Our bomb disposal teams need a remote-controlled tracked robot that drives up to a suspect object, shows it to the operator, moves it and carries tools, while people stay away. We expect to buy 40 a year.

1. It lifts and holds 20 kg at its head, besides two tool tubes that we supply. Each tube weighs 2.9 kg and is 489 mm long, with a diameter of 44 mm over its rear 30 mm and front 230 mm, and up to 68 mm between. They need a key-switched 24 V supply.
2. It reaches an object on the floor 1.5 m ahead of its tracks, and one 2 m up and 1 m ahead.
3. It passes a 750 mm opening, and folds into a van space 2.6 m long and 1.3 m high.
4. It weighs at most 400 kg, the rating of the van's ramp.
5. It drives at 4 km/h on the level, climbs a 30° ramp and stands on it without power.
6. It does 1.5 hours of mixed work on one charge, and can be charged in the van.
7. It works in rain and mud from −10 to 45 °C, and gets hosed down.
8. A stop button on the robot, or a lost control link, halts all motion and cuts the tools' supply until a reset.
9. The operator sees both the tool and the surroundings. Our video aerial (M12 stud) stands at least 900 mm above the ground; the control aerial has an M10 stud.
10. Tracks can be changed in the field with hand tools, and a dead robot can be towed.
11. Factory cost is at most 45,000 euros, with 20,000 euros of tooling.
12. The maker is a special-vehicle builder with machining, sheet metal, welding, paint and electronics shops. Its suppliers offer castings, forgings, extrusions, plastic and rubber moulding, printing, gear cutting and heat treatment.

The designer's answer:

## Twenty kilos, two metres out

I rate the load at a point 300 mm ahead of the wrist axis. With the arm level and fully out, that point lies 2.1 m from the boom pivot and 2.1 m ahead of the front road wheels. The load then tips the robot with 20 × 2.1 = 42 kg·m.

More than 200 kg rides on the hull. If the hull slides 250 mm over its wheel beams, the balance changes by at least 200 × 0.25 = 50 kg·m, more than the load takes. The hull goes back for lifting and forward for climbing.

| Question | Chosen | Alternative | Why it loses |
|---|---|---|---|
| Balance | Sliding hull | Tail ballast | 50 kg·m needs 45 kg at 1.1 m, on the downhill end in every climb |
| Aiming | Turn on the tracks | Slewing turret | Held sideways, the load hangs 1.8 m outside the track |
| Height | Leaning frame and telescopic boom | Fixed post, pivot equally far forward | 3.1 m long with the tools in line; the van has 2.6 m |
| Energy | Lead blocks, 48 kg | Lithium | Saves mass that the 400 kg limit doesn't ask for, at a higher price |

## Folding the arm

A welded frame stands on two feet on the front deck. Leaned back, it brings the boom pivot 277 mm behind the origin, and the robot folds to 2.34 m. Leaned forward, it carries the pivot to 465 mm ahead.

The boom extends by 600 mm. Drawn in, with the head level and 200 mm above the floor, the load point gets only 1.1 m ahead of the tracks; extended, it gets 1.84 m.

The boom is a 40 × 4 mm square tube inside a 50 × 3 mm one. Both stand on their corner, so a vee clamp centres the outer one and stops it from turning. At full reach the outer tube bears about 760 Nm / 5.9 cm³ = 130 MPa at the clamp's edge, and the inner one 405 Nm / 4.5 cm³ = 90 MPa at the mouth. S355 yields at 355 MPa.

The boom actuators stand 186 mm from the middle at the bottom and 85 mm at the top. They lean inward, so each end needs a joint with two axes.

## A belt whose path changes

Sprocket and idler stay on the hull while six road wheels a side move with their beam. The idler therefore runs on an inclined slide with 70 mm of travel, of which the shift uses 44 mm. A 1,500 N gas spring tensions the belt. It is locked while driving, released during a shift, and gives way at 7 kN if a stone jams the belt.

Each beam carries an 80 mm hard-anodised rail, gripped by shoes with PTFE liners and rubber wipers.

The wheels have acetal tyres on aluminium hubs. Their 0.1 mm shrink fit on 55 mm is gone after about 21 K of warming, so a lip and a circlip hold them endwise. The 750 mm opening leaves room for a 380 mm hull, with the batteries one behind the other.

## What each axis needs and gets

With 330 kg and the load, the ramp asks 1.7 kN of belt pull and rolling about 0.3 kN, or 79 Nm a side at a radius of 78 mm. Turning on the spot at a friction of 0.8 asks more: 0.8 × 3.4 kN × 0.89 m / 4 / 0.536 m = 1.1 kN a belt, or 100 Nm with rolling. The gear for 4.4 km/h gives only 35 Nm, so the gearbox has two speeds.

| Axis | Needed | Available |
|---|---|---|
| Track, each | 100 Nm, turning | 130 Nm in low gear |
| Hull shift, each side | 2.8 kN, estimated | 4.5 kN |
| Lift frame | 20 × 9.81 × 2.32 = 455 Nm, plus about 500 for the arm | 2 × 4.5 kN × 194 mm = 1,750 Nm; rated 1,100 |
| Boom elevation | 412 Nm, plus about 400 for the arm | 2 × 8 kN × 78 mm = 1,250 Nm at the shortest lever; rated 900 |
| Extension | 0.7 kN of weight and pad friction | 1.5 kN |
| Head tilt | 59 Nm, plus about 30 for head and tubes | 35 Nm × 54/18 = 105 Nm; rated 100 |

The extension's thrust goes into a matched pair of angular contact bearings. At 100 Nm the tilt teeth carry 1.85 kN. That is 1,850 / (20 × 2) × 3 for tooth form, about 140 MPa at the root, so the wheel is of nitrided alloy steel. The screws and worms lock themselves or have load brakes, so the arm stays up without power.

## Pieces for forty a year

Forty robots don't repay patterns or dies for the structure. Plates are laser-cut, bars and tubes sawn, and fits machined. The belt is the exception: it needs a mould, which 80 belts a year share.

| Pieces | Material | Process | What it asks of the shape |
|---|---|---|---|
| Hull plates, covers | 5052 aluminium | Laser; belly folded; welded | Flat outlines, 12 mm where M8 screws are threaded in |
| Wheel beams | 7075 aluminium | Sawn, milled | Straight bar with through seats |
| Frame, feet, carriages | S355 | Laser or sawn, welded | Pivot holes finished after welding |
| Wheel axles | 42CrMo4 | Turned, tempered, ground | Filleted shoulders |
| Tilt wheel, pinion | 42CrMo4; 16MnCr5 | Hobbed; nitrided or case-hardened | Bore and journals ground last |
| Head plates, clamps | 6061 aluminium | Milled | Each seat open to one face |
| Tyres, skids | Acetal | Turned, sawn | Plain sections |
| Tracks | Natural rubber on aramid cord | Compression moulded | Mould parts on the middle plane |
| Hatch gaskets | EPDM foam | Laser | One flat ring |

Actuators, gearmotors, lead screw, bearings, cameras and controllers are bought.

## Power, stopping and leads

Two 12 V, 75 Ah blocks feed a 250 A fuse, an isolator and a contactor. Stop button and watchdog lie in series with the coils of the contactor, the tools' relay and a relay for the cameras' servos, so either one drops all three until a reset. The spring-applied track brakes then close. Without their own relay, the servos would stay powered after a stop.

Lead blocks give off gas. Hoses lead it out through the sides, and the hull has two hooded vents of 10 cm² each. Each hood's skirt ends 7 mm below the sills of the windows behind it. A short skirt, ending 12 mm above them, would let in a jet from the side or from below.

Leads to the rear cover hang in service loops, so it lifts 250 mm while wired. Two coiled cables follow the boom to the head. One camera rides on the head, another on a pan and tilt unit on the rear deck. A reel on the frame holds a pull line.

## Assembly and field repair

1. Weld and paint hull, carriages and frame.
2. Fit drives, carriages, beams, wheels and shift actuators.
3. Lay on the tracks, with the idlers jacked back.
4. Install batteries and electronics; bolt on the frame's feet; close the hatches; fit rear camera and masts.
5. Pin on the frame, then the boom, built up on a bench.
6. Add head, tools, head camera and cables; prove the stop circuit and the switches that limit shift and boom.

To change a belt, a key opens the gas spring's valve and a nut on an M8 rod draws the idler back. The outer sprocket drum and a corner wheel come off. For towing, each gearbox is turned to neutral through its own plugged hole in the rear cover.

## Against the brief

| Need | Verdict |
|---|---|
| 20 kg | Missed in part. The drives hold it at 300 mm from the wrist, not at the tool tips, but there is no gripper: the load hangs by hook and line from an eye in the head's cheeks. An object without a handle would bring a person to it, so a motorised gripper with its own driver must be added, and hold the load under the tubes, within 300 mm of the wrist. Head tilt then has 100 − 59 − 30 = 11 Nm left for it and boom elevation 900 − 412 − 400 = 88 Nm; both, and the balance, must be worked out again with its weight. Stability to be tested |
| Tool tubes | Met: each has two clamps and a 24 V socket behind the key switch |
| Reach: 1.5 m ahead on the floor, 2 m up at 1 m | Met: 1.84 m ahead near the floor; 2.30 m up at 1.28 m ahead. The eye for the hook lies 225 mm nearer and 112 mm lower, and still gets 1.6 m ahead near the floor, and 2.19 m up at 1.05 m |
| Opening, van | Met: 661 of 750 mm wide; folded 2.34 of 2.6 m long, 1.13 of 1.3 m high |
| Mass | Met by estimate, 300 to 330 of 400 kg; to be weighed |
| 4 km/h | Met: 4.4; rolling asks 12 of the 35 Nm a side |
| 30° ramp | Drive met; the brakes hold 5 × 20 = 100 Nm a side against 67 needed. Grip must reach tan 30° = 0.58, more than smooth wet metal gives, so the buyer must say how the ramp is surfaced. Grip and balance to be tested |
| 1.5 hours | To be tested; 70% of 1.8 kWh allows 840 W on average. The duty's mean power and the blocks' loss at −10 °C must be worked out first |
| Charging in the van | Charging socket, gas hoses and vents fitted; airflow to be tested. The hoses end in the van, whose own ventilation the buyer must confirm |
| Weather, washing | To be tested |
| Stop | Met in part: drives, tools and the cameras' small servos lose their supply, but a welded contactor would keep the drives live; a second one in series, monitored, must be added. A lost link acts through the controller's heartbeat; to be tested on every robot |
| Views, aerials | Met: two cameras; video aerial foot at 1,016 mm on an M12 thread, 900 asked; control aerial on M10 |
| Track change, towing | Provided for; to be tried with field tools |
| Cost, tooling | Not costed; quotes must show at most 45,000 and 20,000 euros before release. Lead batteries, stock actuators, laser-cut plate and a single track mould serve it |

Weak spots, all still open:

- With the hull fully forward and the arm fully out, about 18 kg would tip the robot. The controller therefore limits the shift to 150 mm when the tool point is far out, which raises this to an estimated 31 kg. Software alone could fail, so switches enforce the limit by wire. Each shift actuator has one that opens at 150 mm, and the boom motor has one that closes when the boom is drawn in. They act on the driver's enable inputs: no shift past 150 mm unless the boom is drawn in, and no extending beyond that shift. Both loads must be recalculated with the gripper.
- The gas spring, with electric release, hand valve and relief valve, must be specially ordered; a supplier has yet to confirm it.
- The wheel beams run only 42 mm above the ground. Whether that clears the teams' sites is to be asked of them; more takes larger wheels.
- The rear camera clears the boom's tail by only a few millimetres, which bending and play may use up: its pan unit must move outward.

The model that follows still lacks the gripper, the second contactor and the pan unit's move. I hold back its release for them.

design.py (build123d, millimetres) builds the pieces and their assembly, and ends with product, the parts list, where each made piece names the folder of its shop programs. Its other words: bodies: what moves as one, the first standing still; joins: how the copies of a body hold; joints: a tree, each at 0 in the pose drawn; stops: copies that meet at the end of a range; loops: pins that close a linkage; couples: gears, screws, belts and cables; cables: drawn only; order: each copy with the way it comes from, and how far; show: about six seconds of the product at work; bends: pressed aside as the other moves; yearly: how many are made in a year; spec: the ratings, loads, sizes and flows of such a product; drives: what moves each axis; tools: tool points with their payload. Part 1 of 5:

FILE: design.py
"""Tracked bomb disposal robot: a hull that shifts on two wheel beams, a lift frame, a telescopic boom and a tilting tool head.

X is forward, Y left and Z up; the origin lies on the ground under the middle of the road wheels.
"""
from collections import defaultdict
from contextlib import contextmanager
from math import acos, atan2, cos, degrees, hypot, pi, radians, sin, sqrt, tan

from build123d import *


# ---------------------------------------------------------------- sizes
RIGHT, LEFT = -1, 1
SIDES = {RIGHT: "right", LEFT: "left"}
X, Y, Z = Vector(1, 0, 0), Vector(0, 1, 0), Vector(0, 0, 1)
PITCH = {3: 0.5, 4: 0.7, 5: 0.8, 6: 1.0, 8: 1.25, 10: 1.5, 12: 1.75, 16: 2.0}
CORE = {3: 2.5, 4: 3.3, 5: 4.2, 6: 5.0, 8: 6.8, 10: 8.5, 12: 10.2, 16: 14.0}
CLEAR = {3: 3.4, 4: 4.5, 5: 5.5, 6: 6.6, 8: 9.0, 10: 11.0, 12: 13.5}
FINE = 1.5  # pitch of glands, sockets and panel switches
PLAY, PRESS = 0.04, 0.02  # play comes off pins and spigots; a pressed bearing seat is so much tighter than its ring
LEAD_IN, DOWEL, END_FLOAT, RING_CORNER = 0.5, (10, 24), 0.3, 0.6  # the end float keeps the pull of screws off the balls of a bearing pair
EDGE_BREAK = 0.3  # the open edges of plates and flat bars that are too long to tumble are broken so much by their programs


def grid(xs, ys):
    return [(x, y) for x in xs for y in ys]


def polar(radius, angle, centre=(0, 0)):
    return centre[0] + radius * cos(radians(angle)), centre[1] + radius * sin(radians(angle))


def bolt_circle(diameter, count, start=0, centre=(0, 0)):
    return [polar(diameter / 2, start + 360 * k / count, centre) for k in range(count)]


def on_slide(along, across=0):
    """A point of the side view, measured from the idler along its slide and square to it."""
    return polar(across, TENSION_ANGLE + 90, polar(along, TENSION_ANGLE, IDLER))


# Running gear
TRACK_Y, TRACK_WIDTH, BELT = 268, 96, 10
CORD, CORD_T, CORD_WIDTH, CORD_PIN = 3.5, 2, 88, 4  # the cord band in the belt, and the mould's pins that hold it
CLEATS, CLEAT_RADIUS, CLEAT_HEIGHT = 50, 12, 9
LUGS, LUG_HEIGHT, LUG_RADIUS, LUG_FLANK, LUG_WIDTH, LUG_PLAY = 2 * CLEATS, 10, 6, 10, 48, 1  # three at least are in mesh: 1.2 MPa at rated pull
WHEEL_D, TREAD_D, WHEEL_WIDTH, FLANGE = 120, 106, 114, 8
GROOVE_D, GROOVE_WIDTH = TREAD_D - 2 * (LUG_HEIGHT + LUG_PLAY), LUG_WIDTH + 4 * LUG_PLAY
WHEEL_PITCH, WHEEL_Z = 178, TREAD_D / 2 + BELT + CLEAT_HEIGHT
WHEEL_X = [WHEEL_PITCH * (k - 2.5) for k in range(6)]
WHEEL_BEARING, ROOT_BEARING, DRIVE_BEARING, SCREW_BEARING = (20, 42, 12), (25, 47, 12), (30, 62, 16), (12, 32, 10)  # 6004, 6005, 6206 and 7201
WHEEL_SPAN, BEARING_SHOULDER, CAP_HEIGHT, CAP_BOSS = 80, 34, 4, 1  # between a wheel's bearings; the bore behind a 6004's outer ring
WHEEL_HUB_D, WHEEL_HUB_BORE, WHEEL_HUB_LENGTH, KNURL_MARGIN = 55, 43, ROOT_BEARING[2] + WHEEL_SPAN + WHEEL_BEARING[2], 16
CIRCLIP_GROOVE, CIRCLIP_T = (58, 2.15), 2  # DIN 472, 55 x 2
AXLE_SHOULDER_Y = TRACK_Y + WHEEL_WIDTH / 2 - CAP_HEIGHT - WHEEL_HUB_LENGTH
AXLE_SPIGOT, AXLE_FILLET, AXLE_COLLAR_T, AXLE_NECK, AXLE_SHANK = 32, 1.5, 3, 31, 24
SPROCKET, DRUM_D, RING_D, RING_BORE = (-557, 293), 149, 172, 118
SPROCKET_TEETH, SPROCKET_WIDTH, SPROCKET_HUB, POCKET_FLANK, DRUM_WEB = 18, LUG_WIDTH + 2 * LUG_PLAY, 7, 20, 6
DRUM_PILOT, PILOT_PLAY, SPROCKET_RECESS = (88, 3), 0.14, (80, 13)
DRUM_SCREWS = bolt_circle(102, 4, 45)
IDLER, TENSION_ANGLE, TENSION_RANGE = (345, 335), 40, (-20, 50)  # the shift asks -7 to 37 of the idler; with a belt 0.5% short or long, -15 to 46
SLIDE_WIDTH, SLIDE_T, SLIDE_GAP, SLIDE_PLAY = 70, 15, 2.5, 0.1
GUIDES, ROLLER, THRUST_D, BOBBIN_T = (-112, -215), (12, 32, SLIDE_T), 60, 8
SLOT_ENDS = (GUIDES[1] - TENSION_RANGE[1], GUIDES[0] - TENSION_RANGE[0])
SPRING_OFFSET, SPRING_SEAT, SPRING_BODY, SPRING_OPEN, SPRING_STROKE, SPRING_STUD = 56, -317, 190, 275, 75, 10  # gas spring
VALVE_D, VALVE_ENDS = 36, (136, 164)
BARREL_D, BARREL_WALL, BARREL_LENGTH, TAB_X, TAB_HALF = 40, 4, 130, -95, 18
JACK_OFFSET, JACK_EDGE, JACK_LUG_X, JACK_ROD, JACK_TIP = 34, 12, -199, 190, 12  # the rod that draws the idler back
BEAM_Y, BEAM_WIDTH, BEAM_HEIGHT, BEAM_LENGTH = 168, 30, 60, 960
BEAM_FACE, BEAM_TOP = BEAM_Y + BEAM_WIDTH / 2, WHEEL_Z + BEAM_HEIGHT / 2
RAIL_X, RAIL_Y, RAIL_LENGTH, RAIL_WIDTH, RAIL_T = -60, 153, 790, 80, 10
RAIL_SCREWS = range(-360, 361, 60)
GIB_LENGTH, GIB_HEIGHT, GIB_BACK, GIB_LIPS, GIB_PLAY, LINER_T, GIB_SCREWS = 120, 28, 16, (14, 8), 0.25, 2, (-39, -13, 13, 39)
GIB_SCREW_BACK, GIB_THREAD, WIPER_PLATE_T = (GIB_BACK + LINER_T) / 2, 8.5, 2
WIPER_SCREWS = grid((-7, 7), [-GIB_SCREW_BACK])
CARRIAGE_X, CARRIAGE_T, LEG_T, WELD_BEVEL = (-385, 20), 14, 12, 4
SHIFT_Y, SHIFT_ANCHOR, SHIFT_EYE, SHIFT_STROKE = 270, (-410, 165), (425, 165), 250
ANCHOR_POST, ROD_POST, OUTRIGGER_D, OUTRIGGER_LENGTH = (-455, 190), (362, 92), 32, 114
ROD_POST_SCREWS, ROD_POST_DOWELS, ROD_BASE_T = grid((312, 404), [62]), grid((332, 384), [60]), 12
FORK_GAP, LUG_T, EYE_D, EYE_WIDTH, EYE_PIN, SHIM_T = 30, 10, 26, 29.2, 12, 0.3
DOUBLER, DOUBLER_T = (-225, 101), 5

# Hull
HULL_HALF, WALL, BELLY_T, BELLY_BEND = 190, 12, 5, 8
HULL_IN, KEEL, DECK_TOP = HULL_HALF - WALL, 135, 385
DECK_UNDER, NOSE_X, TAIL_X = DECK_TOP - WALL, 290, -700
BELLY = [(TAIL_X, DECK_UNDER), (TAIL_X, 335), (-560, KEEL + 6), (230, KEEL + 6), (NOSE_X, 250), (NOSE_X, DECK_UNDER)]
FLOOR = BELLY[2][1] + BELLY_T
MAIN_HATCH, REAR_HATCH, HATCH_HALF, COVER_LAP = (-320, 150), (-662, -478), 168, 24
FOAM_T, RUBBER_T, SEAL_GAP, MAIN_COVER_T, REAR_COVER_T = 2.4, 2, 1.6, 4, 6  # foam is squeezed by 33%, rubber by 20%
COVER_Z = DECK_TOP + SEAL_GAP
REAR_DECK = COVER_Z + REAR_COVER_T
PANEL, PANEL_Y, PANEL_Z, PANEL_T, PANEL_WINDOW = (112, 88), 62, 301, 3, (90, 52)
SLIDE_Y, SPRING_Y = HULL_HALF + SLIDE_GAP, HULL_HALF + LEG_T + BARREL_D / 2
PANEL_SCREWS, AMPLIFIER_SCREWS = grid((-28, 28), (-35, 35)), [(-25, 0), (25, 0)]
HANDLE_D, HANDLE_HALF, HANDLE_OUT, HANDLE_DROP, HANDLE_BEND = 8, 46, 30, 52, 12
NOSE_BAR, NOSE_BAR_D = (312, 357), 20
DATA_PLATE, DATA_PLATE_DROP, DATA_PLATE_SCREWS = (108, 50, 1), 45, grid((-48, 48), [0])
GLAND, GAS_GLAND, DRAIN_X = (-100, 232), (-48, 352), 180  # gas gland and drain plug
DRIVE_SPIGOT, DRIVE_SCREWS = 80, bolt_circle(100, 4, 45)  # gearbox flange: 80 spigot, four M8 on a 100 circle
GEARBOX_WIDTH, MOTOR_DROP, BEARING_SPAN, GEARBOX_SCREWS = 108, 70, 26, [(14, 100), (48, 100)]
SELECTOR, SELECTOR_SIZE, SELECTOR_TOP = (-636, 140), (38, 50, 45), 350
REAR_LEG_SCREWS = [(-470, 152), (-470, 232), (-385, 152), (-385, 232)]
DOUBLER_SCREWS = [on_slide(DOUBLER[0] + along, DOUBLER[1] - 9) for along in (-47, 47)]
FRONT_LEG_SCREWS = [(-22, 158), (28, 158), (15, 205)]
REAR_ARM_T, REAR_ARM_SCREWS = 8, [(-685, 352), (-650, 352), (-655, 315)]
SKID_POSTS, SKID_ENDS, SKID_OFFSET, SKID_SECTION, SKID_RAMP, SKID_SUNK, POST_BAR = (165, 460, 755), (120, 790), 37, (20, 15), 60, 1, 20
REAR_BAR, REAR_BAR_D, MAST_Y = (-728, 350), 25, 218
MAST_BLOCK, MAST_HEEL, MAST_SOCKET = (45, 35, 112), 27, (25, 80)  # mast socket: 25 bore for a spigot of 80
MAST_POST, AERIAL_POST, MAST_D, MAST_WALL, MAST_LENGTH, MAST_SUNK, SET_SCREW_DROP, KNOB_STUD = 228, 78, 20, 5, 376, 50, 22, 12
MAST_PLAY, MAST_LEAD = 0.4, 1  # the mast is stock tube as it comes, so the play is in the post's bore
TOWER, TOWER_SECTION, TOWER_HEIGHT, PLATFORM_T, PAN_AXIS = (-540, 115), (100, 80), 200, 6, (-540, 220)
PAN_OVERHANG = PAN_AXIS[1] - TOWER[1]  # camera and lamp stay clear of the boom's tail in every pose
AIR_INLET, AIR_OUTLET, BREATHER_BORE, BREATHER_SCREWS = Pos(255, 0) * Rot(0, 0, 90), Pos(0, -PAN_OVERHANG - 8), 37, bolt_circle(64, 3, 90)  # 10 cm2 each, to EN 62485-2
PAN_SCREWS, PAN_TILT_HEIGHT, SHELF_TOP = [polar(36, a) for a in (-50, 45, 140)], 82, 58
CAMERA_SCREWS, TOWER_CAMERA_Y, LAMP_Y = grid((-22, 22), (-39, 39)), 18, -62
SOCKET_D, SWITCH_D, ISOLATOR_D, ISOLATOR_SCREWS, ISOLATOR_STUDS, ISOLATOR_DEPTH = 20, 22, 48, grid((-25, 25), (-25, 25)), (14, -14), 54
REAR_SOCKETS = {"right lift": (-505, -140), "left lift": (-505, 40), "tower": (-560, 40), "video": (-642, -88), "radio": (-642, 88)}
FRONT_SOCKETS = {"power": (205, -28), "signal": (205, 28), "right boom": (205, -78), "left boom": (205, 78)}
DECK_EYES, DECK_HOLES = grid([305], (-92, 92)), grid([312], (-55, 55))
STOP_BUTTON, PAYLOAD_KEY, ISOLATOR, CHARGING_SOCKET = (-636, 30), (-636, -30), (-568, -30), (255, -66)

# Inside the hull
BATTERY, BATTERY_X, TERMINAL_Y, GAS_PORT = (166, 260, 210), (-131, 35), 100, (8, 202)
BAY_X, BEARER_SECTION, STRAP_T, CUSHION_T, CUSHION_GAP = sum(BATTERY_X) / 2, (25, 20), 8, 8, 5.5
BEARER_X = [BAY_X + s * (BATTERY[0] + SEAL_GAP + BEARER_SECTION[0] / 2) for s in SIDES]
STRAP_Z = FLOOR + BATTERY[2] + CUSHION_GAP
PAD_X, CONTACTOR_Y, BRANCH_Y, POWER_SCREWS = -515, -34, 34, [(0, -30), (0, 30)]
BRANCHES, BRANCH_SCREWS = {"right track": -27, "left track": -9, "actuators": 9, "auxiliary": 27}, [(0, -18), (0, 18)]
MAIN_FUSE, FUSE_SCREWS, FUSE_TAP = (84, -131), [(0, -22), (0, 22)], 36
TRAY_X, TRAY_T, LEDGE_TOP, LEDGE_SECTION, MOUNT_HEIGHT = -366, 6, 295, (40, 12), 15
TRAY_MOUNTS = grid((-116, 116), (-150, 150))
MODULES, MODULE_SCREWS = [(-38, -70), (-38, 70)], grid((-45, 45), (-58, 58))
MODULE_PLUGS, MODULE_PLUG = {"right lift": -48, "left lift": -28, "tower": 28, "video": 44, "radio": 60}, (13, 12, 27)  # for the rear cover's leads: y; diameter, length, height
BUS_Y, BUS_Z, BUS_BEND = 30, 14, 14  # the CAN lead from the main controller to the actuator driver, on their front faces
BOARD_X, BOARD_SIZE, BOARD_T, SPACER = 84, (80, 200), 1.6, 8
BOARD_HOLES = grid((-35, 35), (-95, 0, 95))
BOARD_PLUGS = {"supply": (28, -16), "coil": (28, 22), "stop": (-28, -14), "controller": (-22, 46), "signal": (-28, 80), "key": (-28, -78), "payload": (-28, -40)}

# Lift frame: its own Z runs up the lower legs, its X points forward of them
FRAME_PIVOT, FRAME_LEAN, LEG_Y = (245, 430), 42, 186
HOOP_TUBE, TUBE_WALL, TUBE_CORNER, UPPER_TUBE = (50, 40), 3, 4, 40
HEEL, KNEE, HOOP_TOP, TIE_Z = 22, 285, 335, 223
UPPER_BASE, UPPER_KINK, UPPER_Y, CAP_Z, CAP_T = HOOP_TOP + HOOP_TUBE[1] / 2, 15, (110, 24), 590, 8
CAP_X = (CAP_Z - UPPER_BASE) * tan(radians(UPPER_KINK))
BOOM_PIVOT, CROSS_PIVOT = (78, 640), (106, 41)
PIVOT_D, BUSH_D, BUSH_FLANGE, HEAD_BOSS_D, HEAD_BOSS_LENGTH, FOOT_BOSS_D = 16, 22, 1.5, 35, 96, 32
SOLE_T, EAR_T, EAR_GAP, BRACKET_T = 10, 8, 44, 10
SOLE_SCREWS, SOLE_DOWELS = [(-48, -50), (55, -50), (55, -20), (-48, -20)], grid((-30, 37), [-48])
FORK_SPAN, PIN_TAIL, KEEPER_T, KEEPER_NOTCH, KEEPER_BITE, KEEPER_SCREWS = EAR_GAP + 2 * EAR_T, 9, 4, 4.2, 3, grid([9], (-11, 11))
LIFT_ANCHOR, LIFT_Y, CROSS_BAR, ANCHOR_Y, ANCHOR_SCREWS = (-400, 440), 240, 30, 140, grid((-38, 38), (-22, 22))
BAR_HALF = LIFT_Y - FORK_GAP / 2
CROSS_OFFSET, CROSS_WIDTH, CROSS_TOP_Y, CROSS_PIN, CROSS_LEAD = 30, 39, 85, 20, 1  # the width is over the flanges of the bushes
CROSS_HEEL, CROSS_BUSH_D, NIPPLE_THREAD = 18, 24, 5.5  # bushes and grease nipple
REEL, REEL_Y, REEL_D, REEL_WIDTH, REEL_CORE, REEL_FLANGE = (-107, 120), 67, 140, 69.6, 96, 6
JUNCTION_Z, JUNCTION_PLATE_T, JUNCTION_SCREWS = 80, 5, grid((-57, 57), (-22, 22))

# Actuators: end of the gear housing, end of the motor and end of the cover tube, from the rear pin
ROD_D, COVER_TUBE_D, MOTOR_OFFSET, HOUSING_START = 28, 51, 77, 24
SHIFT_ACTUATOR, BOOM_ACTUATOR, LIFT_ACTUATOR = (135, 250, 485), (95, 215, 411), (95, 215, 425)
SHIFT_CLOSED, BOOM_CLOSED, LIFT_CLOSED, ELEVATE_STROKE, LIFT_STROKE, LIFT_PIN = 585, 428, 460, 230, 275, 16

# Boom: its own X runs along the tubes from above the pivot
BOOM_ANGLE, BOOM_RISE, CROSS_SHAFT = 30, 100, (132, -48)
OUTER_TUBE, OUTER_WALL, INNER_TUBE, INNER_WALL, BOOM_CORNER = 50, 3, 40, 4, 6
OUTER_ENDS, INNER_ENDS, BOOM_STROKE = (-274, 965), (-222, 1005), 600
PAD_PEG, PAD_D, PAD_SHIM, MOUTH_PADS, TAIL_PADS, NUT_LENGTH, PLUG_LENGTH, TUBE_SEAT, SCREW_LEAD = 12, 26, 0.5, 940, -160, 40, 25, 34, 4
CLAMP_X, CLAMP_T, CLAMP_HALF, CLAMP_SCREW_Y, CLAMP_GAP, CLAMP_EAR = (0, 95), 30, 50, 42, 1, 19
CRADLE_T, CRADLE_SCREWS, CRADLE_DOWEL, SADDLE_DEPTH, CABLE_CLAMP_X, HANGER_DEPTH = 10, [(-7.5, -33), (7.5, -33)], -49, 62, 575, 52
DRIVE_ROLL, DRIVE_PLATE_T, OVAL_RADIUS, COVER_DEPTH, FLANGE_T, RETAINER_T = 12, 25, 58, 40, 10, 3
MODULE, SCREW_TEETH, MOTOR_TEETH, GEAR_HUB, GEAR_FACE = 2, 48, 42, 7, 14
GEAR_CENTRES = MODULE * (SCREW_TEETH + MOTOR_TEETH) / 2
MOTOR_AXIS = polar(GEAR_CENTRES, DRIVE_ROLL)
FLANGE_SCREWS, FLANGE_DOWELS, FLANGE_DOWEL, RETAINER_SCREWS = grid((-29, 29), (-29, 29)), [(35, -15), (-35, 15)], (6, 32), bolt_circle(44, 3, 60)
MOTOR_SCREWS = bolt_circle(60, 4, 45, MOTOR_AXIS)
GEAR_COVER_SCREWS = [polar(67, DRIVE_ROLL + a) for a in (-44, 44)] + [polar(53, DRIVE_ROLL + a, MOTOR_AXIS) for a in (-40, 40)]

# Head: sizes from the tilt axis
HEAD_X, HEAD_ANGLE, HEAD_BLOCK, BLOCK_ENDS, SPIGOT, CROSS_BOLT_X = 1200, 8, 60, (-185, -75), (25, 65), -140
PLUG_FLATS, PLUG_CORNERS, PLUG_LEAD = INNER_TUBE - 2 * INNER_WALL - 0.4, 42, 6  # the spigot's end in the inner boom
COLLAR_FLATS, COLLAR_LENGTH = 33, HEAD_X + BLOCK_ENDS[0] - INNER_ENDS[1]
SIDE_PLATE_T, SIDE_SCREWS = 15, grid((-165, -100), (-19, 19))
SIDE_DOWELS, SIDE_DOWEL, SLIDING_SEAT, TILT_HUB = [(-152, 20), (-85, -20)], (8, 30), WHEEL_BEARING[1] + PLAY / 2, (25, 34)
WHEEL_TEETH, PINION_TEETH, PINION_ANGLE, ARM_SECTION, ARM_ENDS = 54, 18, 130, (20, 40), (60, 445)
PINION = polar(MODULE * (WHEEL_TEETH + PINION_TEETH) / 2, PINION_ANGLE)
TILT_MOTOR_SCREWS, TILT_CASE, GUARD_SCREWS = bolt_circle(56, 3, 20, PINION), 52, [(-24, 44), (-24, 62)]
CHEEK_T, AIM_BRACKET_T, WHEEL_BOLTS, ARM_BOLTS = 6, 8, bolt_circle(52, 3, 60), [(76, 0), (112, 0)]
TOOL_Y, TOOL_Z, TOOL_D, TOOL_ENDS, YOKE_X, YOKE_T, YOKE_SCREW = 95, -25, 44, (146, 635), (160, 425), 25, 30
YOKE_BOLTS, YOKE_WAIST, TOOL_CAP_EAR, GUARD_T, GUARD_RECESS = (-6.5, 6.5), 28, 18, 5, 2
PINION_WIDTH, PINION_TAIL, PINION_END, PINION_KEY, PINION_KEY_Z = 24, 15, 79, (5, 28), 62
TILT_BORE_LEAD = 0.3
TILT_BEARING_Y = (HEAD_BLOCK + END_FLOAT) / 2 + SIDE_PLATE_T - WHEEL_BEARING[2]
AIM_AXIS, AIM_BRACKET_SCREWS, AIM_UNIT_SCREWS, AIM_SHELF = (216, 120), [(-15, -120), (15, -120)], [(-15, -72), (15, -72)], (42, -34)
BOX_X, BOX_Y, BOX_SCREWS = -130, 10, [(-45, 0), (45, -12)]
PAYLOAD_X, PAYLOAD_SCREWS = 335, [(-33, 0), (33, 0)]


# ---------------------------------------------------------------- sketches and features
def rounded_wire(corners):
    """A closed outline through corners (x, y) or (x, y, radius)."""
    points = [Vector(c[0], c[1]) for c in corners]
    spans = []
    for k, corner in enumerate(corners):
        here, radius = points[k], corner[2] if len(corner) > 2 else 0
        back, ahead = (points[k - 1] - here).normalized(), (points[(k + 1) % len(points)] - here).normalized()
        half = acos(back.dot(ahead)) / 2
        crown = here + (back + ahead).normalized() * (radius / sin(half) - radius) if radius else None
        spans.append((here + back * radius / tan(half), crown, here + ahead * radius / tan(half)))
    edges = []
    for k, (start, crown, end) in enumerate(spans):
        if (start - spans[k - 1][2]).length > 1e-6:
            edges.append(Edge.make_line(spans[k - 1][2], start))
        if crown is not None:
            edges.append(Edge.make_three_point_arc(start, crown, end))
    return Wire(edges)


def outline(corners, plane=Plane.XY):
    face = Face(rounded_wire(corners))
    return plane * (face if face.normal_at().Z > 0 else Face(rounded_wire(corners[::-1])))


def oblong(x0, x1, y0, y1, radius=0, plane=Plane.XY):
    return outline([(x0, y0, radius), (x1, y0, radius), (x1, y1, radius), (x0, y1, radius)], plane)


def centred(width, height, radius=0, plane=Plane.XY):
    return oblong(-width / 2, width / 2, -height / 2, height / 2, radius, plane)


def box_section(width, height, wall, radius, plane=Plane.XY):
    inside = centred(width - 2 * wall, height - 2 * wall, radius - wall)
    return plane * Face(centred(width, height, radius).outer_wire(), [inside.outer_wire()])


def hexagon(flats, z=0):
    return outline(bolt_circle(flats / cos(pi / 6), 6), Plane.XY.offset(z))


def half_section(*points):
    """The section of a round piece, as (diameter, z) or (diameter, z, radius)."""
    return outline([(d / 2, *rest) for d, *rest in points], Plane.XZ)


def gear_outline(teeth, z=0, backlash=0.15):
    """Involute teeth of 20 degrees, the first one on +X."""
    pitch = MODULE * teeth / 2
    base, tip, root = pitch * cos(radians(20)), pitch + MODULE, pitch - 1.25 * MODULE
    foot = max(base, root)

    def involute(radius):
        return tan(acos(base / radius)) - acos(base / radius)

    def flank(radius, tooth, hand):
        half = (pi * MODULE / 2 - backlash) / (2 * pitch) + involute(pitch) - involute(max(radius, foot))
        return Vector(*polar(radius, 360 * tooth / teeth + hand * degrees(half)), z)

    edges = []
    for k in range(teeth):
        for hand in (-1, 1):
            edges.append(Edge.make_three_point_arc(*(flank(r, k, hand) for r in (foot, (foot + tip) / 2, tip))))
            if foot > root:
                edges.append(Edge.make_line(flank(root, k, hand), flank(foot, k, hand)))
        edges += [Edge.make_line(flank(tip, k, -1), flank(tip, k, 1)), Edge.make_line(flank(root, k, 1), flank(root, k + 1, -1))]
    return Face(Wire(edges))


def boss(at, along, diameter, length, mode=Mode.ADD):
    with Locations(Plane(at, z_dir=along)):
        Cylinder(diameter / 2, length, align=(Align.CENTER, Align.CENTER, Align.MIN), mode=mode)


def bore(at, along, diameter, depth):
    boss(at, along, diameter, depth, Mode.SUBTRACT)


def lead_in(at, outward, diameter, lead=LEAD_IN):
    with Locations(Plane(at, z_dir=outward)):
        Cone(diameter / 2, diameter / 2 + lead, lead, align=(Align.CENTER, Align.CENTER, Align.MAX), mode=Mode.SUBTRACT)


def fit_bore(at, along, diameter, depth, both=False, lead=LEAD_IN):
    """A bore that locates something, chamfered at its mouth or at both ends."""
    bore(at, along, diameter, depth)
    lead_in(at, -along, diameter, lead)
    if both:
        lead_in(Vector(at) + along * depth, along, diameter, lead)


def tapped(at, along, size, depth):
    """A blind thread, its core hole three pitches deeper."""
    bore(at, along, size, depth)
    bore(at, along, CORE[size], depth + 3 * PITCH[size])


def through(diameter, places, plane=Plane.XY):
    with Locations(plane), Locations(*places):
        Hole(diameter / 2, depth=2000)


def countersunk(at, outward, size, depth, sunk=0):
    with Locations(Plane(at, z_dir=outward)):
        rim = 1.12 * size + sunk
        Cone(CLEAR[size] / 2, rim, rim - CLEAR[size] / 2, align=(Align.CENTER, Align.CENTER, Align.MAX), mode=Mode.SUBTRACT)
    bore(at, -outward, CLEAR[size], depth)


def keyway(shaft, width):
    """DIN 6885 keyway through a hub, toward +X."""
    extrude(oblong(0, shaft / 2 + KEYS[width][2], -width / 2, width / 2), 200, both=True, mode=Mode.SUBTRACT)


def keyseat(shaft, width, length, z):
    """DIN 6885 keyseat in a shaft, toward +X."""
    floor = Plane((shaft / 2 - KEYS[width][1], 0, z), x_dir=Z, z_dir=X)
    extrude(centred(length, width, width / 2, floor), shaft, mode=Mode.SUBTRACT)


def pin_seat(at, along, diameter):
    """Seat and thread for an ISO 7379 shoulder screw that stands out from the end of a bar."""
    size, length = SHOULDER[diameter][:2]
    tapped(at, along, size, PIN_SUNK + length + 3)
    fit_bore(at, along, diameter, PIN_SUNK)


KEYS = {4: (4, 2.5, 1.8), 5: (5, 3, 2.3), 8: (7, 4, 3.3)}  # width: height, depth in the shaft, depth in the hub
SHOULDER, PIN_SUNK = {12: (10, 16, 18, 9, 6), 16: (12, 18, 24, 11, 8)}, 30  # thread, its length, head, its height, key


# ---------------------------------------------------------------- hull
def hatch_screws(hatch, count):
    first, last, edge = hatch[0] - COVER_LAP / 2, hatch[1] + COVER_LAP / 2, HATCH_HALF + COVER_LAP / 2
    return grid([first + (last - first) * k / (count - 1) for k in range(count)], (-edge, edge)) + grid((first, last), (-edge / 3, edge / 3))


MAIN_SCREWS, REAR_SCREWS = hatch_screws(MAIN_HATCH, 4), hatch_screws(REAR_HATCH, 2)


def hatch_outline(hatch, lap=0):
    return oblong(hatch[0] - lap, hatch[1] + lap, -HATCH_HALF - lap, HATCH_HALF + lap, 12)


def breather_holes(place):
    through(BREATHER_BORE, [(0, 0)], Plane(place))
    through(4, BREATHER_SCREWS, Plane(place))


def make_hull_side():
    with BuildPart() as side:
        extrude(outline([(TAIL_X - 6, DECK_UNDER), (TAIL_X - 6, 333, 18), (-563, KEEL, 18), (234, KEEL, 18), (NOSE_X + 6, 248, 18),
                         (NOSE_X + 6, 325, 10), (326, 345, 10), (326, DECK_UNDER)]), WALL)
        through(DRIVE_SPIGOT + 0.4, [SPROCKET])
        through(CLEAR[8], [(SPROCKET[0] + x, SPROCKET[1] + z) for x, z in DRIVE_SCREWS])
        through(CLEAR[8], [(SPROCKET[0] + x, SPROCKET[1] - drop) for x, drop in GEARBOX_SCREWS])
        through(ROLLER[0], [on_slide(along) for along in GUIDES])
        through(8, REAR_LEG_SCREWS + FRONT_LEG_SCREWS + DOUBLER_SCREWS + REAR_ARM_SCREWS)
        through(16, [GLAND, GAS_GLAND])
    return side.part


TAIL_SLOPE = Vector(BELLY[2][0] - TAIL_X, 0, BELLY[2][1] - BELLY[1][1]).normalized()
TAIL_FACE = Plane(Vector(TAIL_X, 0, BELLY[1][1]) + TAIL_SLOPE * DATA_PLATE_DROP, x_dir=Y, z_dir=Y.cross(TAIL_SLOPE))


def make_belly():
    ways = [(Vector(b) - Vector(a)).normalized() for a, b in zip(BELLY, BELLY[1:])]
    inward = [Vector(-way.Y, way.X) for way in ways]
    inside = [Vector(p) + (a + b) * BELLY_T / (1 + a.dot(b)) for p, a, b in zip(BELLY, inward[:1] + inward, inward + inward[-1:])]
    bent = [0 < k < len(BELLY) - 1 for k in range(len(BELLY))]
    corners = [(*p, (BELLY_BEND + BELLY_T) * b) for p, b in zip(BELLY, bent)] + [(p.X, p.Y, BELLY_BEND * b) for p, b in zip(inside, bent)][::-1]
    with BuildPart() as belly:
        extrude(outline(corners, Plane.XZ), HULL_IN, both=True)
        for s in SIDES:
            extrude(centred(*PANEL_WINDOW, 5, Plane((NOSE_X, s * PANEL_Y, PANEL_Z), x_dir=Y, z_dir=-X)), BELLY_T, mode=Mode.SUBTRACT)
            for y, z in PANEL_SCREWS:
                bore((NOSE_X, s * PANEL_Y + y, PANEL_Z + z), -X, 4, BELLY_T)
        bore((DRAIN_X, 0, FLOOR), -Z, SOCKET_D, BELLY_T)
        for place in DATA_PLATE_SCREWS:
            bore(TAIL_FACE.from_local_coords(place), -TAIL_FACE.z_dir, 4, BELLY_T)
    return belly.part


def make_data_plate():
    with BuildPart() as plate:
        extrude(centred(*DATA_PLATE[:2], 3), DATA_PLATE[2])
        through(CLEAR[4], DATA_PLATE_SCREWS)
    return plate.part


def make_deck():
    with BuildPart() as deck:
        extrude(oblong(TAIL_X - 8, 328, -HULL_HALF - 5, HULL_HALF + 5, 6), WALL)
        for hatch in (MAIN_HATCH, REAR_HATCH):
            extrude(hatch_outline(hatch), WALL, mode=Mode.SUBTRACT)
        through(6, MAIN_SCREWS + REAR_SCREWS)
        through(8, [(FRAME_PIVOT[0] + x, s * (LEG_Y + y)) for x, y in SOLE_SCREWS for s in SIDES])
        through(8, [(LIFT_ANCHOR[0] + x, s * ANCHOR_Y + y) for x, y in ANCHOR_SCREWS for s in SIDES])
        through(DOWEL[0], [(FRAME_PIVOT[0] + x, s * (LEG_Y + y)) for x, y in SOLE_DOWELS for s in SIDES])
        through(8, DECK_EYES)
        through(WALL, DECK_HOLES)  # in the overhang, outside the hull
        through(SOCKET_D, [*FRONT_SOCKETS.values(), CHARGING_SOCKET])
        breather_holes(AIR_INLET)
    return deck.part


def make_nose_bar():
    with BuildPart() as bar:
        Cylinder(NOSE_BAR_D / 2, 2 * HULL_IN)
    return bar.part


def make_battery_bearer():
    with BuildPart() as bearer:
        Box(*BEARER_SECTION, 240)
        through(8, [(0, 0)], Plane.XZ)
    return bearer.part


def make_battery_stop():
    with BuildPart() as stop:
        Box(*BEARER_SECTION, 280)
    return stop.part


def make_battery_pad():
    with BuildPart() as pad:
        extrude(centred(2 * BATTERY[0] - 12, 46, 5), CUSHION_T)
    return pad.part


def make_battery_liner():
    with BuildPart() as liner:
        extrude(centred(230, BEARER_SECTION[1] - 2, 3), FOAM_T)
    return liner.part


def make_battery_strap():
    with BuildPart() as strap:
        extrude(oblong(BEARER_X[0] - 13, BEARER_X[1] + 13, -25, 25, 8), STRAP_T)
        through(CLEAR[8], grid(BEARER_X, [0]))
    return strap.part


def make_strap_pillar():
    length = STRAP_Z - FLOOR - BEARER_SECTION[1]
    with BuildPart() as pillar:
        extrude(hexagon(16), length)
        tapped((0, 0, 0), Z, 8, 20)
        tapped((0, 0, length), -Z, 8, 20)
    return pillar.part


def make_power_pad():
    with BuildPart() as pad:
        extrude(centred(74, 128, 8), WALL)
        through(5, [(x, y) for y, screws in ((CONTACTOR_Y, POWER_SCREWS), (BRANCH_Y, BRANCH_SCREWS)) for _, x in screws])
    return pad.part


def make_tray_ledge():
    with BuildPart() as ledge:
        Box(*LEDGE_SECTION, 252)
        through(5, [(y - HULL_IN + LEDGE_SECTION[0] / 2, x) for x, y in TRAY_MOUNTS if y > 0], Plane.XZ)
    return ledge.part


def make_electronics_tray():
    with BuildPart() as tray:
        extrude(centred(254, 322, 8), TRAY_T)
        extrude(oblong(-140, -103, -66, 66, 8), TRAY_T, mode=Mode.SUBTRACT)  # contactor and branch fuses come out through here
        through(5, [(MAIN_FUSE[0] + x, MAIN_FUSE[1] + y) for x, y in FUSE_SCREWS])
        through(CLEAR[5], TRAY_MOUNTS)
        through(4, [(x + dx, y + dy) for x, y in MODULES for dx, dy in MODULE_SCREWS])
        through(3, [(BOARD_X + x, y) for x, y in BOARD_HOLES])
    return tray.part


def make_power_board():
    with BuildPart() as board:
        extrude(centred(*BOARD_SIZE), BOARD_T)
        through(3.2, BOARD_HOLES)
    return board.part


def hatch_gasket(hatch, screws):
    with BuildPart() as gasket:
        extrude(hatch_outline(hatch, COVER_LAP), FOAM_T)
        extrude(hatch_outline(hatch), FOAM_T, mode=Mode.SUBTRACT)
        through(12.5, screws)  # each takes a washer that limits the squeeze
    return gasket.part


def make_main_gasket():
    return hatch_gasket(MAIN_HATCH, MAIN_SCREWS)


def make_rear_gasket():
    return hatch_gasket(REAR_HATCH, REAR_SCREWS)


def make_main_cover():
    with BuildPart() as cover:
        extrude(hatch_outline(MAIN_HATCH, COVER_LAP), MAIN_COVER_T)
        through(CLEAR[6], MAIN_SCREWS)
    return cover.part


def make_rear_cover():
    with BuildPart() as cover:
        extrude(hatch_outline(REAR_HATCH, COVER_LAP), REAR_COVER_T)
        through(CLEAR[6], REAR_SCREWS)
        through(SOCKET_D, [*REAR_SOCKETS.values(), *[(SELECTOR[0], s * SELECTOR[1]) for s in SIDES]])
        for x, y in (STOP_BUTTON, PAYLOAD_KEY):  # IEC 60947-5-1 hole, 22.3 with a key notch
            through(SWITCH_D + 0.3, [(x, y)])
            extrude(oblong(x, x + SWITCH_D / 2 + 2, y - 1.6, y + 1.6), REAR_COVER_T, mode=Mode.SUBTRACT)
        through(ISOLATOR_D + 1, [ISOLATOR])
        through(5, [(ISOLATOR[0] + x, ISOLATOR[1] + y) for x, y in ISOLATOR_SCREWS])
        through(60, [TOWER])  # the tower is the hull's chimney
    return cover.part


def make_socket_guard():
    with BuildPart() as guard:
        extrude(outline([(0, 0), (145, 0), (128, 78, 8), (0, 78, 5)]), REAR_COVER_T)
    return guard.part


TOWER_FACE = Plane((0, TOWER_SECTION[1] / 2, TOWER_HEIGHT / 2), x_dir=Z, z_dir=Y)


def make_camera_tower():
    with BuildPart() as tower:
        extrude(box_section(*TOWER_SECTION, TUBE_WALL, TUBE_CORNER), TOWER_HEIGHT)
        extrude(centred(*PANEL_WINDOW, 6, TOWER_FACE), -TUBE_WALL, mode=Mode.SUBTRACT)
        for place in PANEL_SCREWS:
            bore(TOWER_FACE.from_local_coords(place), -Y, 4, TUBE_WALL)
    return tower.part


def make_tower_cover():
    with BuildPart() as cover:
        extrude(centred(*PANEL, 6), PANEL_T)
        through(CLEAR[4], PANEL_SCREWS)
    return cover.part


def make_tower_platform():
    with BuildPart() as platform:
        extrude(oblong(-62, 72, -PAN_OVERHANG - TOWER_SECTION[1] / 2 - 5, 56, 10), PLATFORM_T)
        through(CLEAR[6], PAN_SCREWS)
        breather_holes(AIR_OUTLET)
    return platform.part


def make_nose_panel():
    with BuildPart() as panel:
        extrude(centred(*PANEL, 6), PANEL_T)
        through(CLEAR[4], PANEL_SCREWS)
        through(CLEAR[6], AMPLIFIER_SCREWS)
    return panel.part


def make_panel_gasket():
    with BuildPart() as gasket:
        extrude(centred(*PANEL, 6), RUBBER_T)
        extrude(centred(*PANEL_WINDOW, 5), RUBBER_T, mode=Mode.SUBTRACT)
        through(CLEAR[4], PANEL_SCREWS)
    return gasket.part


def make_panel_handle():
    half = [(HANDLE_HALF, 0, 0), (HANDLE_HALF, 0, HANDLE_OUT), (HANDLE_HALF, -HANDLE_DROP, HANDLE_OUT)]
    with BuildPart() as handle:
        with BuildLine():
            FilletPolyline(*half, *[(-x, y, z) for x, y, z in half[::-1]], radius=HANDLE_BEND)
        with BuildSketch(), Locations(half[0]):
            Circle(HANDLE_D / 2)
        sweep()
    return handle.part


def make_rear_arm():
    with BuildPart() as arm:
        extrude(outline([(-750, 372, 20), (-750, 330, 20), (-665, 300, 12), (-637, 300, 8), (-637, 372, 6)]), REAR_ARM_T)
        through(CLEAR[8], REAR_ARM_SCREWS)
        through(REAR_BAR_D + 0.2, [REAR_BAR])
    return arm.part


def make_rear_bar():
    half = MAST_Y + MAST_BLOCK[1] / 2
    with BuildPart() as bar:
        Cylinder(REAR_BAR_D / 2, 2 * half)
        chamfer(bar.edges().filter_by(GeomType.CIRCLE), LEAD_IN)
        through(10.2, grid([0], (-MAST_Y, MAST_Y)), Plane.YZ)
    return bar.part


def make_mast_block():
    width, depth, top = MAST_BLOCK
    with BuildPart() as block:
        extrude(centred(width, depth, plane=Plane.XY.offset(-MAST_HEEL)), top + MAST_HEEL)
        bore((0, 0, 0), -Z, 8, MAST_HEEL)
        through(REAR_BAR_D + 0.5, [(0, 0)], Plane.XZ)
        bore((0, 0, top), -Z, MAST_SOCKET[0], top)
        bore((0, 0, 0), -X, 10.2, width)
        bore((0, 0, 0), X, 10, width)
        bore((0, 0, top - SET_SCREW_DROP), -X, 8, width)
    return block.part


def post_section(height):
    spigot, depth = MAST_SOCKET[0] - 0.1, MAST_SOCKET[1] - 2
    return half_section((0, -depth), (spigot - 2, -depth), (spigot, 1 - depth), (spigot, 0), (32, 0), (32, height - 1), (30, height), (0, height))


def make_mast_post():
    with BuildPart() as post:
        revolve(post_section(MAST_POST))
        fit_bore((0, 0, MAST_POST), -Z, MAST_D + MAST_PLAY, MAST_SUNK, lead=MAST_LEAD)
        bore((0, 0, MAST_POST - SET_SCREW_DROP), -X, 6, 20)
    return post.part


def make_aerial_post():
    with BuildPart() as post:
        revolve(post_section(AERIAL_POST))
        tapped((0, 0, AERIAL_POST), -Z, 10, 20)
    return post.part


def make_mast():
    with BuildPart() as mast:
        boss((0, 0, 0), Z, MAST_D, MAST_LENGTH)
        Hole(MAST_D / 2 - MAST_WALL)
        tapped((0, 0, MAST_LENGTH), -Z, 12, 28)
    return mast.part


# ---------------------------------------------------------------- track drive; Z is the distance from the hull's outer face
BEARING_Z = (-6, -6 + DRIVE_BEARING[2] + BEARING_SPAN)
SEAT_END, SEAL_Z, HOUSING_END = BEARING_Z[1] + DRIVE_BEARING[2], 55, 63
SPROCKET_Z = TRACK_Y - HULL_HALF
HUB_START, HUB_END = SPROCKET_Z - SPROCKET_WIDTH / 2 + SPROCKET_RECESS[1], SPROCKET_Z + SPROCKET_WIDTH / 2 + SPROCKET_HUB
SPROCKET_KEY_Z = (HUB_START + HUB_END) / 2 - 1
GEARBOX_KEY_Z, GEARBOX_BORE, DRIVE_KEY = -55, 25, (8, 40)


def make_drive_housing():
    seat = DRIVE_BEARING[1] - PRESS
    with BuildPart() as housing:
        revolve(half_section((seat + 1, BEARING_Z[0]), (DRIVE_SPIGOT - 2, BEARING_Z[0]), (DRIVE_SPIGOT, BEARING_Z[0] + 1), (DRIVE_SPIGOT, 0), (128, 0), (128, 10),
                             (124, WALL), (76, WALL), (76, HOUSING_END - 1), (74, HOUSING_END), (53, HOUSING_END), (52, HOUSING_END - LEAD_IN), (52, SEAL_Z),
                             (47, SEAL_Z), (47, SEAT_END), (seat, SEAT_END), (seat, BEARING_Z[0] + LEAD_IN)))
        through(CLEAR[8], DRIVE_SCREWS)
    return housing.part


def make_drive_shaft():
    seat, tail, end = DRIVE_BEARING[0], GEARBOX_BORE - PLAY, HUB_END - LEAD_IN
    collar, tight = (BEARING_Z[0] + DRIVE_BEARING[2], BEARING_Z[1]), seat + PRESS / 2
    with BuildPart() as shaft:
        revolve(half_section((0, -85), (tail - 2, -85), (tail, -84), (tail, -9), (seat - 2, -9), (tight, -8), (tight, collar[0]), (37, collar[0]), (37, collar[1]),
                             (tight, collar[1]), (tight, SEAT_END), (seat - PLAY, SEAT_END + 1), (seat - PLAY, end - 1), (seat - 2, end), (0, end)))
        tapped((0, 0, end), -Z, 10, 22)
        keyseat(seat, *DRIVE_KEY, SPROCKET_KEY_Z)
        keyseat(GEARBOX_BORE, *DRIVE_KEY, GEARBOX_KEY_Z)
    return shaft.part


def sleeve(inside, outside, length):
    with BuildPart() as tube:
        revolve(half_section((inside, 0), (outside - 1, 0), (outside, LEAD_IN), (outside, length - LEAD_IN), (outside - 1, length), (inside, length)))
    return tube.part


def make_seal_sleeve():
    return sleeve(DRIVE_BEARING[0] + 0.1, 38, HUB_START - SEAT_END)


def lug_section(radius, flank):
    """A drive lug or its pocket; it stands on the belt's inner face, toward +Y."""
    apex = LUG_HEIGHT - LUG_RADIUS + radius / sin(radians(flank))
    half = (apex + 1) * tan(radians(flank))
    return outline([(-half, -1), (half, -1), (0, apex, radius)])


def make_sprocket():
    half, (pilot, step) = SPROCKET_WIDTH / 2, DRUM_PILOT
    side = [(DRUM_D, half), (pilot - PILOT_PLAY, half), (pilot - PILOT_PLAY, half + step - LEAD_IN), (pilot - 1, half + step), (0, half + step)]
    with BuildPart() as sprocket:
        revolve(half_section(*side, *[(d, -z) for d, z in side[::-1]]))
        boss((0, 0, half), Z, 70, SPROCKET_HUB)
        bore((0, 0, HUB_START - SPROCKET_Z), -Z, SPROCKET_RECESS[0], half)
        with BuildSketch(), PolarLocations(DRUM_D / 2, SPROCKET_TEETH):
            add(lug_section(LUG_RADIUS + LUG_PLAY, POCKET_FLANK), rotation=90)
        extrude(amount=half, both=True, mode=Mode.SUBTRACT)
        fit_bore((0, 0, HUB_START - SPROCKET_Z), Z, DRIVE_BEARING[0], HUB_END - HUB_START, both=True)
        keyway(DRIVE_BEARING[0], 8)
        for place, s in grid(DRUM_SCREWS, SIDES):
            tapped((*place, s * half), Z * -s, 6, 13)
    return sprocket.part


def make_sprocket_drum():
    end, pilot = (WHEEL_WIDTH - SPROCKET_WIDTH) / 2, DRUM_PILOT[0]
    with BuildPart() as drum:
        revolve(half_section((pilot + 1, 0), (DRUM_D - 2, 0), (DRUM_D, 1), (DRUM_D, end - FLANGE), (RING_D - 2, end - FLANGE), (RING_D, end - FLANGE + 1), (RING_D, end - 1),
                             (RING_D - 2, end), (RING_BORE + 2, end), (RING_BORE, end - 1), (RING_BORE, DRUM_WEB), (pilot + 2, DRUM_WEB), (pilot, DRUM_WEB - 1), (pilot, LEAD_IN)))
        through(CLEAR[6], DRUM_SCREWS)
    return drum.part

# The belt runs anticlockwise round these, seen from the right
BELT_WHEELS = [(SPROCKET, DRUM_D / 2), ((WHEEL_X[0], WHEEL_Z), TREAD_D / 2), ((WHEEL_X[-1], WHEEL_Z), TREAD_D / 2), (IDLER, TREAD_D / 2)]


def common_normal(first, second):
    """The angle of the outward normal of a run from one wheel to the next."""
    (a, ra), (b, rb) = first, second
    return degrees(atan2(b[1] - a[1], b[0] - a[0]) - acos((ra - rb) / hypot(b[0] - a[0], b[1] - a[1]))) % 360


def run_normal(k):
    return common_normal(BELT_WHEELS[k % 4], BELT_WHEELS[(k + 1) % 4])


def belt_line(offset):
    """The belt's edges in order, so far outside its inner face."""
    edges = []
    for k, (centre, radius) in enumerate(BELT_WHEELS):
        start, wrap = run_normal(k - 1), (run_normal(k) - run_normal(k - 1)) % 360
        following, next_radius = BELT_WHEELS[(k + 1) % 4]
        edges.append(Edge.make_three_point_arc(*(polar(radius + offset, start + wrap * f, centre) for f in (0, 0.5, 1))))
        edges.append(Edge.make_line(polar(radius + offset, run_normal(k), centre), polar(next_radius + offset, run_normal(k), following)))
    return edges


def belt_stations(offset, count):
    """Places evenly spaced along the cords, their Y toward the inside of the belt."""
    cord = Wire(belt_line(CORD))
    return [Plane(cord.position_at(k / count), x_dir=cord.tangent_at(k / count), z_dir=Z).location * Pos(0, CORD - offset) for k in range(count)]


def cord_section():
    return Face(Wire(belt_line(CORD + CORD_T / 2)), [Wire(belt_line(CORD - CORD_T / 2))])


def make_track():  # it is cured as a round ring; belt and mould are drawn as it lies on the wheels
    with BuildPart() as track:
        with BuildSketch():
            add(Face(Wire(belt_line(BELT))))
            with Locations(*belt_stations(BELT + CLEAT_HEIGHT - CLEAT_RADIUS, CLEATS)):
                Circle(CLEAT_RADIUS)
            add(Face(Wire(belt_line(0))), mode=Mode.SUBTRACT)
        extrude(amount=TRACK_WIDTH / 2, both=True)
        with BuildSketch(), Locations(*belt_stations(0, LUGS)):
            add(lug_section(LUG_RADIUS, LUG_FLANK))
        extrude(amount=LUG_WIDTH / 2, both=True)
        extrude(cord_section(), CORD_WIDTH / 2, both=True, mode=Mode.SUBTRACT)
        for s in SIDES:
            with BuildSketch(Plane.XY.offset(s * (CORD_WIDTH / 2 - CORD_T))), Locations(*belt_stations(CORD, CLEATS // 2)):
                Circle(CORD_PIN / 2)
            extrude(amount=s * BELT, mode=Mode.SUBTRACT)
    return track.part


def make_track_cord():
    with BuildPart() as band:
        extrude(cord_section(), CORD_WIDTH / 2, both=True)
    return band.part


# ---------------------------------------------------------------- wheels, beams and tensioners
def make_wheel():
    """The tyre is warmed and shrunk onto the hub's knurl; its lip and a circlip hold it endwise at any temperature."""
    half, seat, groove = WHEEL_WIDTH / 2, WHEEL_HUB_D - 5 * PRESS, GROOVE_WIDTH / 2
    lip, (recess, width) = half - CAP_HEIGHT, CIRCLIP_GROOVE
    clip = lip - WHEEL_HUB_LENGTH
    side = [(WHEEL_D - 3, half), (WHEEL_D, half - 1.5), (WHEEL_D, half - FLANGE), (TREAD_D, half - FLANGE), (TREAD_D, groove), (GROOVE_D, groove)]
    with BuildPart() as wheel:
        revolve(half_section(*side, *[(d, -z) for d, z in side[::-1]], (seat + 2, -half), (seat, 1 - half), (seat, lip), (43, lip), (43, half - 1), (45, half)))
        bore((0, 0, clip), -Z, recess, width)
    return wheel.part


def make_wheel_hub():  # knurled outside, between the N7 seats, which stay tight to 70 C
    """The thin wall yields to two thirds of the interference; the rest, 0.011, comes off the bearings' play, which is C3 (0.013 to 0.028)."""
    root, tip = (bearing[1] - 1.5 * PRESS for bearing in (ROOT_BEARING, WHEEL_BEARING))
    end, shoulder = WHEEL_HUB_LENGTH, WHEEL_HUB_LENGTH - WHEEL_BEARING[2]
    with BuildPart() as hub:
        revolve(half_section((root + 1, 0), (WHEEL_HUB_D - 1, 0), (WHEEL_HUB_D, LEAD_IN), (WHEEL_HUB_D, end - 2), (WHEEL_HUB_D - 2, end), (tip + 1, end), (tip, end - LEAD_IN),
                             (tip, shoulder), (BEARING_SHOULDER, shoulder), (BEARING_SHOULDER, shoulder - 4), (WHEEL_HUB_BORE, shoulder - 4), (WHEEL_HUB_BORE, ROOT_BEARING[2]),
                             (root, ROOT_BEARING[2]), (root, LEAD_IN)))
    return hub.part


def stub_axle(face, depth, collar, radius):
    """Pressed so deep into its carrier, whose face lies at y = face. Z = 0 at the hub's inner end; the cap clamps the outer bearing, and the inner one floats.

    Peak torque puts 5.7 kN on a corner wheel: 150 MPa at the spigot and 190 at the inner bearing, in steel tempered to 800 MPa yield, and 160 MPa in the beam's seat.
    When the gas spring's relief valve opens, these are 1.8 times as high.
    """
    face -= AXLE_SHOULDER_Y
    back, spigot, neck = face - depth + CAP_BOSS + LEAD_IN, AXLE_SPIGOT + 2 * PRESS, face + AXLE_COLLAR_T
    root, tip = (bearing[0] - PLAY / 2 for bearing in (ROOT_BEARING, WHEEL_BEARING))
    step, shoulder, end = ROOT_BEARING[2], WHEEL_HUB_LENGTH - WHEEL_BEARING[2], WHEEL_HUB_LENGTH - LEAD_IN
    with BuildPart() as axle:
        revolve(half_section((0, back), (spigot - 1, back), (spigot, back + LEAD_IN), (spigot, face, radius), (collar, face), (collar, neck), (AXLE_NECK, neck, 3),
                             (AXLE_NECK, -END_FLOAT), (root, -END_FLOAT, RING_CORNER), (root, step), (AXLE_SHANK, step + 3), (AXLE_SHANK, shoulder),
                             (tip, shoulder, RING_CORNER), (tip, end - LEAD_IN), (tip - 1, end), (0, end)))
        tapped((0, 0, end), -Z, 10, 20)
        tapped((0, 0, back), Z, 10, 20)
    return axle.part


def make_wheel_axle():  # its collar passes under the gibs
    return stub_axle(BEAM_FACE, BEAM_WIDTH, 39, AXLE_FILLET)


def make_idler_axle():
    return stub_axle(SLIDE_Y + SLIDE_T, SLIDE_T, 49, LEAD_IN)


def make_axle_cap():
    with BuildPart() as cap:
        revolve(half_section((10.5, 0), (26, 0), (26, CAP_BOSS), (39, CAP_BOSS), (39, CAP_HEIGHT - LEAD_IN), (38, CAP_HEIGHT), (10.5, CAP_HEIGHT)))
    return cap.part


def make_end_washer():
    with BuildPart() as washer:
        boss((0, 0, 0), Z, 44, CAP_HEIGHT)
        Hole(CLEAR[10] / 2)
    return washer.part


def make_wheel_beam():
    with BuildPart() as beam:
        Box(BEAM_LENGTH, BEAM_WIDTH, BEAM_HEIGHT)
        for x in WHEEL_X:
            fit_bore((x, -BEAM_WIDTH / 2, 0), Y, AXLE_SPIGOT, BEAM_WIDTH, both=True, lead=AXLE_FILLET)
        for x, z in ROD_POST_DOWELS:
            fit_bore((x, -BEAM_WIDTH / 2, z - WHEEL_Z), Y, DOWEL[0], BEAM_WIDTH, both=True)
        through(12, [(x, z - WHEEL_Z) for x, z in ROD_POST_SCREWS], Plane.XZ)
        for x in RAIL_SCREWS:
            tapped((RAIL_X + x, 0, BEAM_HEIGHT / 2), -Z, 8, 18)
    return beam.part


def make_beam_rail():
    with BuildPart() as rail:
        Box(RAIL_LENGTH, RAIL_WIDTH, RAIL_T)
        for x in RAIL_SCREWS:
            countersunk((x, BEAM_Y - RAIL_Y, RAIL_T / 2), Z, 8, RAIL_T)
    return rail.part


def jaw_section(back, height, gap, plane=Plane.XY):
    """A U round the rail's edge, so far clear of it; it opens toward +Y, and the long lip on +X takes the load."""
    (long, short), half = GIB_LIPS, RAIL_T / 2 + gap
    return outline([(-height / 2, -back), (height / 2, -back), (height / 2, long), (half, long), (half, -gap), (-half, -gap), (-half, short), (-height / 2, short)], plane)


def make_gib():
    with BuildPart() as gib:
        extrude(jaw_section(GIB_BACK, GIB_HEIGHT, LINER_T, Plane.YZ), GIB_LENGTH / 2, both=True)
        through(CLEAR[6], grid(GIB_SCREWS, [-GIB_SCREW_BACK]), Plane.XZ)
        for end, place in grid(SIDES, WIPER_SCREWS):
            tapped((end * GIB_LENGTH / 2, *place), X * -end, 4, 9)
    return gib.part


def make_gib_liner():
    with BuildPart() as liner:
        extrude(jaw_section(LINER_T, RAIL_T + 2 * LINER_T, GIB_PLAY, Plane.YZ), GIB_LENGTH / 2, both=True)
    return liner.part


def rail_end_piece(gap, thickness):
    with BuildPart() as piece:
        extrude(jaw_section(GIB_BACK, GIB_HEIGHT - 1, gap), thickness)
        through(CLEAR[4], WIPER_SCREWS)
    return piece.part


def make_rail_wiper():
    return rail_end_piece(-0.2, RUBBER_T)


def make_wiper_plate():
    return rail_end_piece(1, WIPER_PLATE_T)


def make_carriage_plate():
    with BuildPart() as plate:
        extrude(centred(GIB_LENGTH, RAIL_WIDTH + 2 * GIB_BACK), CARRIAGE_T)
        for x, edge in grid(GIB_SCREWS, SIDES):
            tapped((x, edge * (RAIL_WIDTH / 2 + GIB_SCREW_BACK), 0), Z, 6, GIB_THREAD)
    return plate.part


def leg_plate(corners):
    """Its foot is bevelled on both faces for a K weld to the carriage plate, which is dressed flush on the hull's side."""
    extrude(outline(corners), LEG_T)
    for face, root in ((0, WELD_BEVEL), (LEG_T, LEG_T - WELD_BEVEL)):
        extrude(outline([(KEEL, face), (KEEL + WELD_BEVEL, face), (KEEL, root)], Plane.YZ), BEAM_LENGTH, both=True, mode=Mode.SUBTRACT)


def make_rear_leg():
    with BuildPart() as leg:
        leg_plate([(-488, KEEL), (CARRIAGE_X[0] + GIB_LENGTH / 2, KEEL), (-368, 248, 15), (-488, 248, 15)])
        through(CLEAR[8], REAR_LEG_SCREWS)
        through(OUTRIGGER_D + 0.2, [ANCHOR_POST])
    return leg.part


TENSIONER = Pos(IDLER[0], 0, IDLER[1]) * Rot(0, -TENSION_ANGLE, 0)


def make_front_leg():
    (rear, front), beside_slide = (CARRIAGE_X[1] + end * GIB_LENGTH / 2 for end in SIDES), SLIDE_WIDTH / 2 + 3
    with BuildPart() as leg:
        leg_plate([(rear, KEEL), (front, KEEL), (front, 162), (*on_slide(-166, beside_slide), 8), (*on_slide(-150, 132), 15), (rear, 184, 20)])
        through(CLEAR[8], FRONT_LEG_SCREWS + DOUBLER_SCREWS)
    return leg.part


def make_leg_doubler():
    with BuildPart() as doubler:
        with BuildSketch():
            with Locations(on_slide(*DOUBLER)):
                RectangleRounded(130, 46, 8, rotation=TENSION_ANGLE)
            with Locations(on_slide(DOUBLER[0], DOUBLER[1] + 9)):
                SlotOverall(90, 10, rotation=TENSION_ANGLE, mode=Mode.SUBTRACT)
        extrude(amount=DOUBLER_T)
        through(CLEAR[8], DOUBLER_SCREWS)
    return doubler.part


def make_idler_slide():
    half, wing, slot, tail = SLIDE_WIDTH / 2, SPRING_OFFSET + TAB_HALF, ROLLER[1] / 2 + SLIDE_PLAY, SLOT_ENDS[0] - 32
    with BuildPart() as slide:
        extrude(outline([(tail, -half, half), (half, -half, half), (half, half, half), (TAB_X + 42, half, 12), (TAB_X + 14, wing, 4), (TAB_X - 8, wing, 4),
                         (TAB_X - 45, half, 12), (tail, half, half)]), SLIDE_T)
        fit_bore((0, 0, 0), Z, AXLE_SPIGOT, SLIDE_T, both=True)
        extrude(oblong(SLOT_ENDS[0] - slot, SLOT_ENDS[1] + slot, -slot, slot, slot), SLIDE_T, mode=Mode.SUBTRACT)
    return slide.part


def make_guide_bobbin():
    top = SLIDE_GAP + BOBBIN_T
    with BuildPart() as bobbin:
        revolve(half_section((12.2, 0), (24, 0), (24, SLIDE_GAP), (THRUST_D - 1, SLIDE_GAP), (THRUST_D - 1, top - 3), (THRUST_D - 7, top), (12.2, top)))
    return bobbin.part


def make_thrust_washer():
    return make_washer(24.5, THRUST_D - 1, SLIDE_GAP - SLIDE_PLAY)
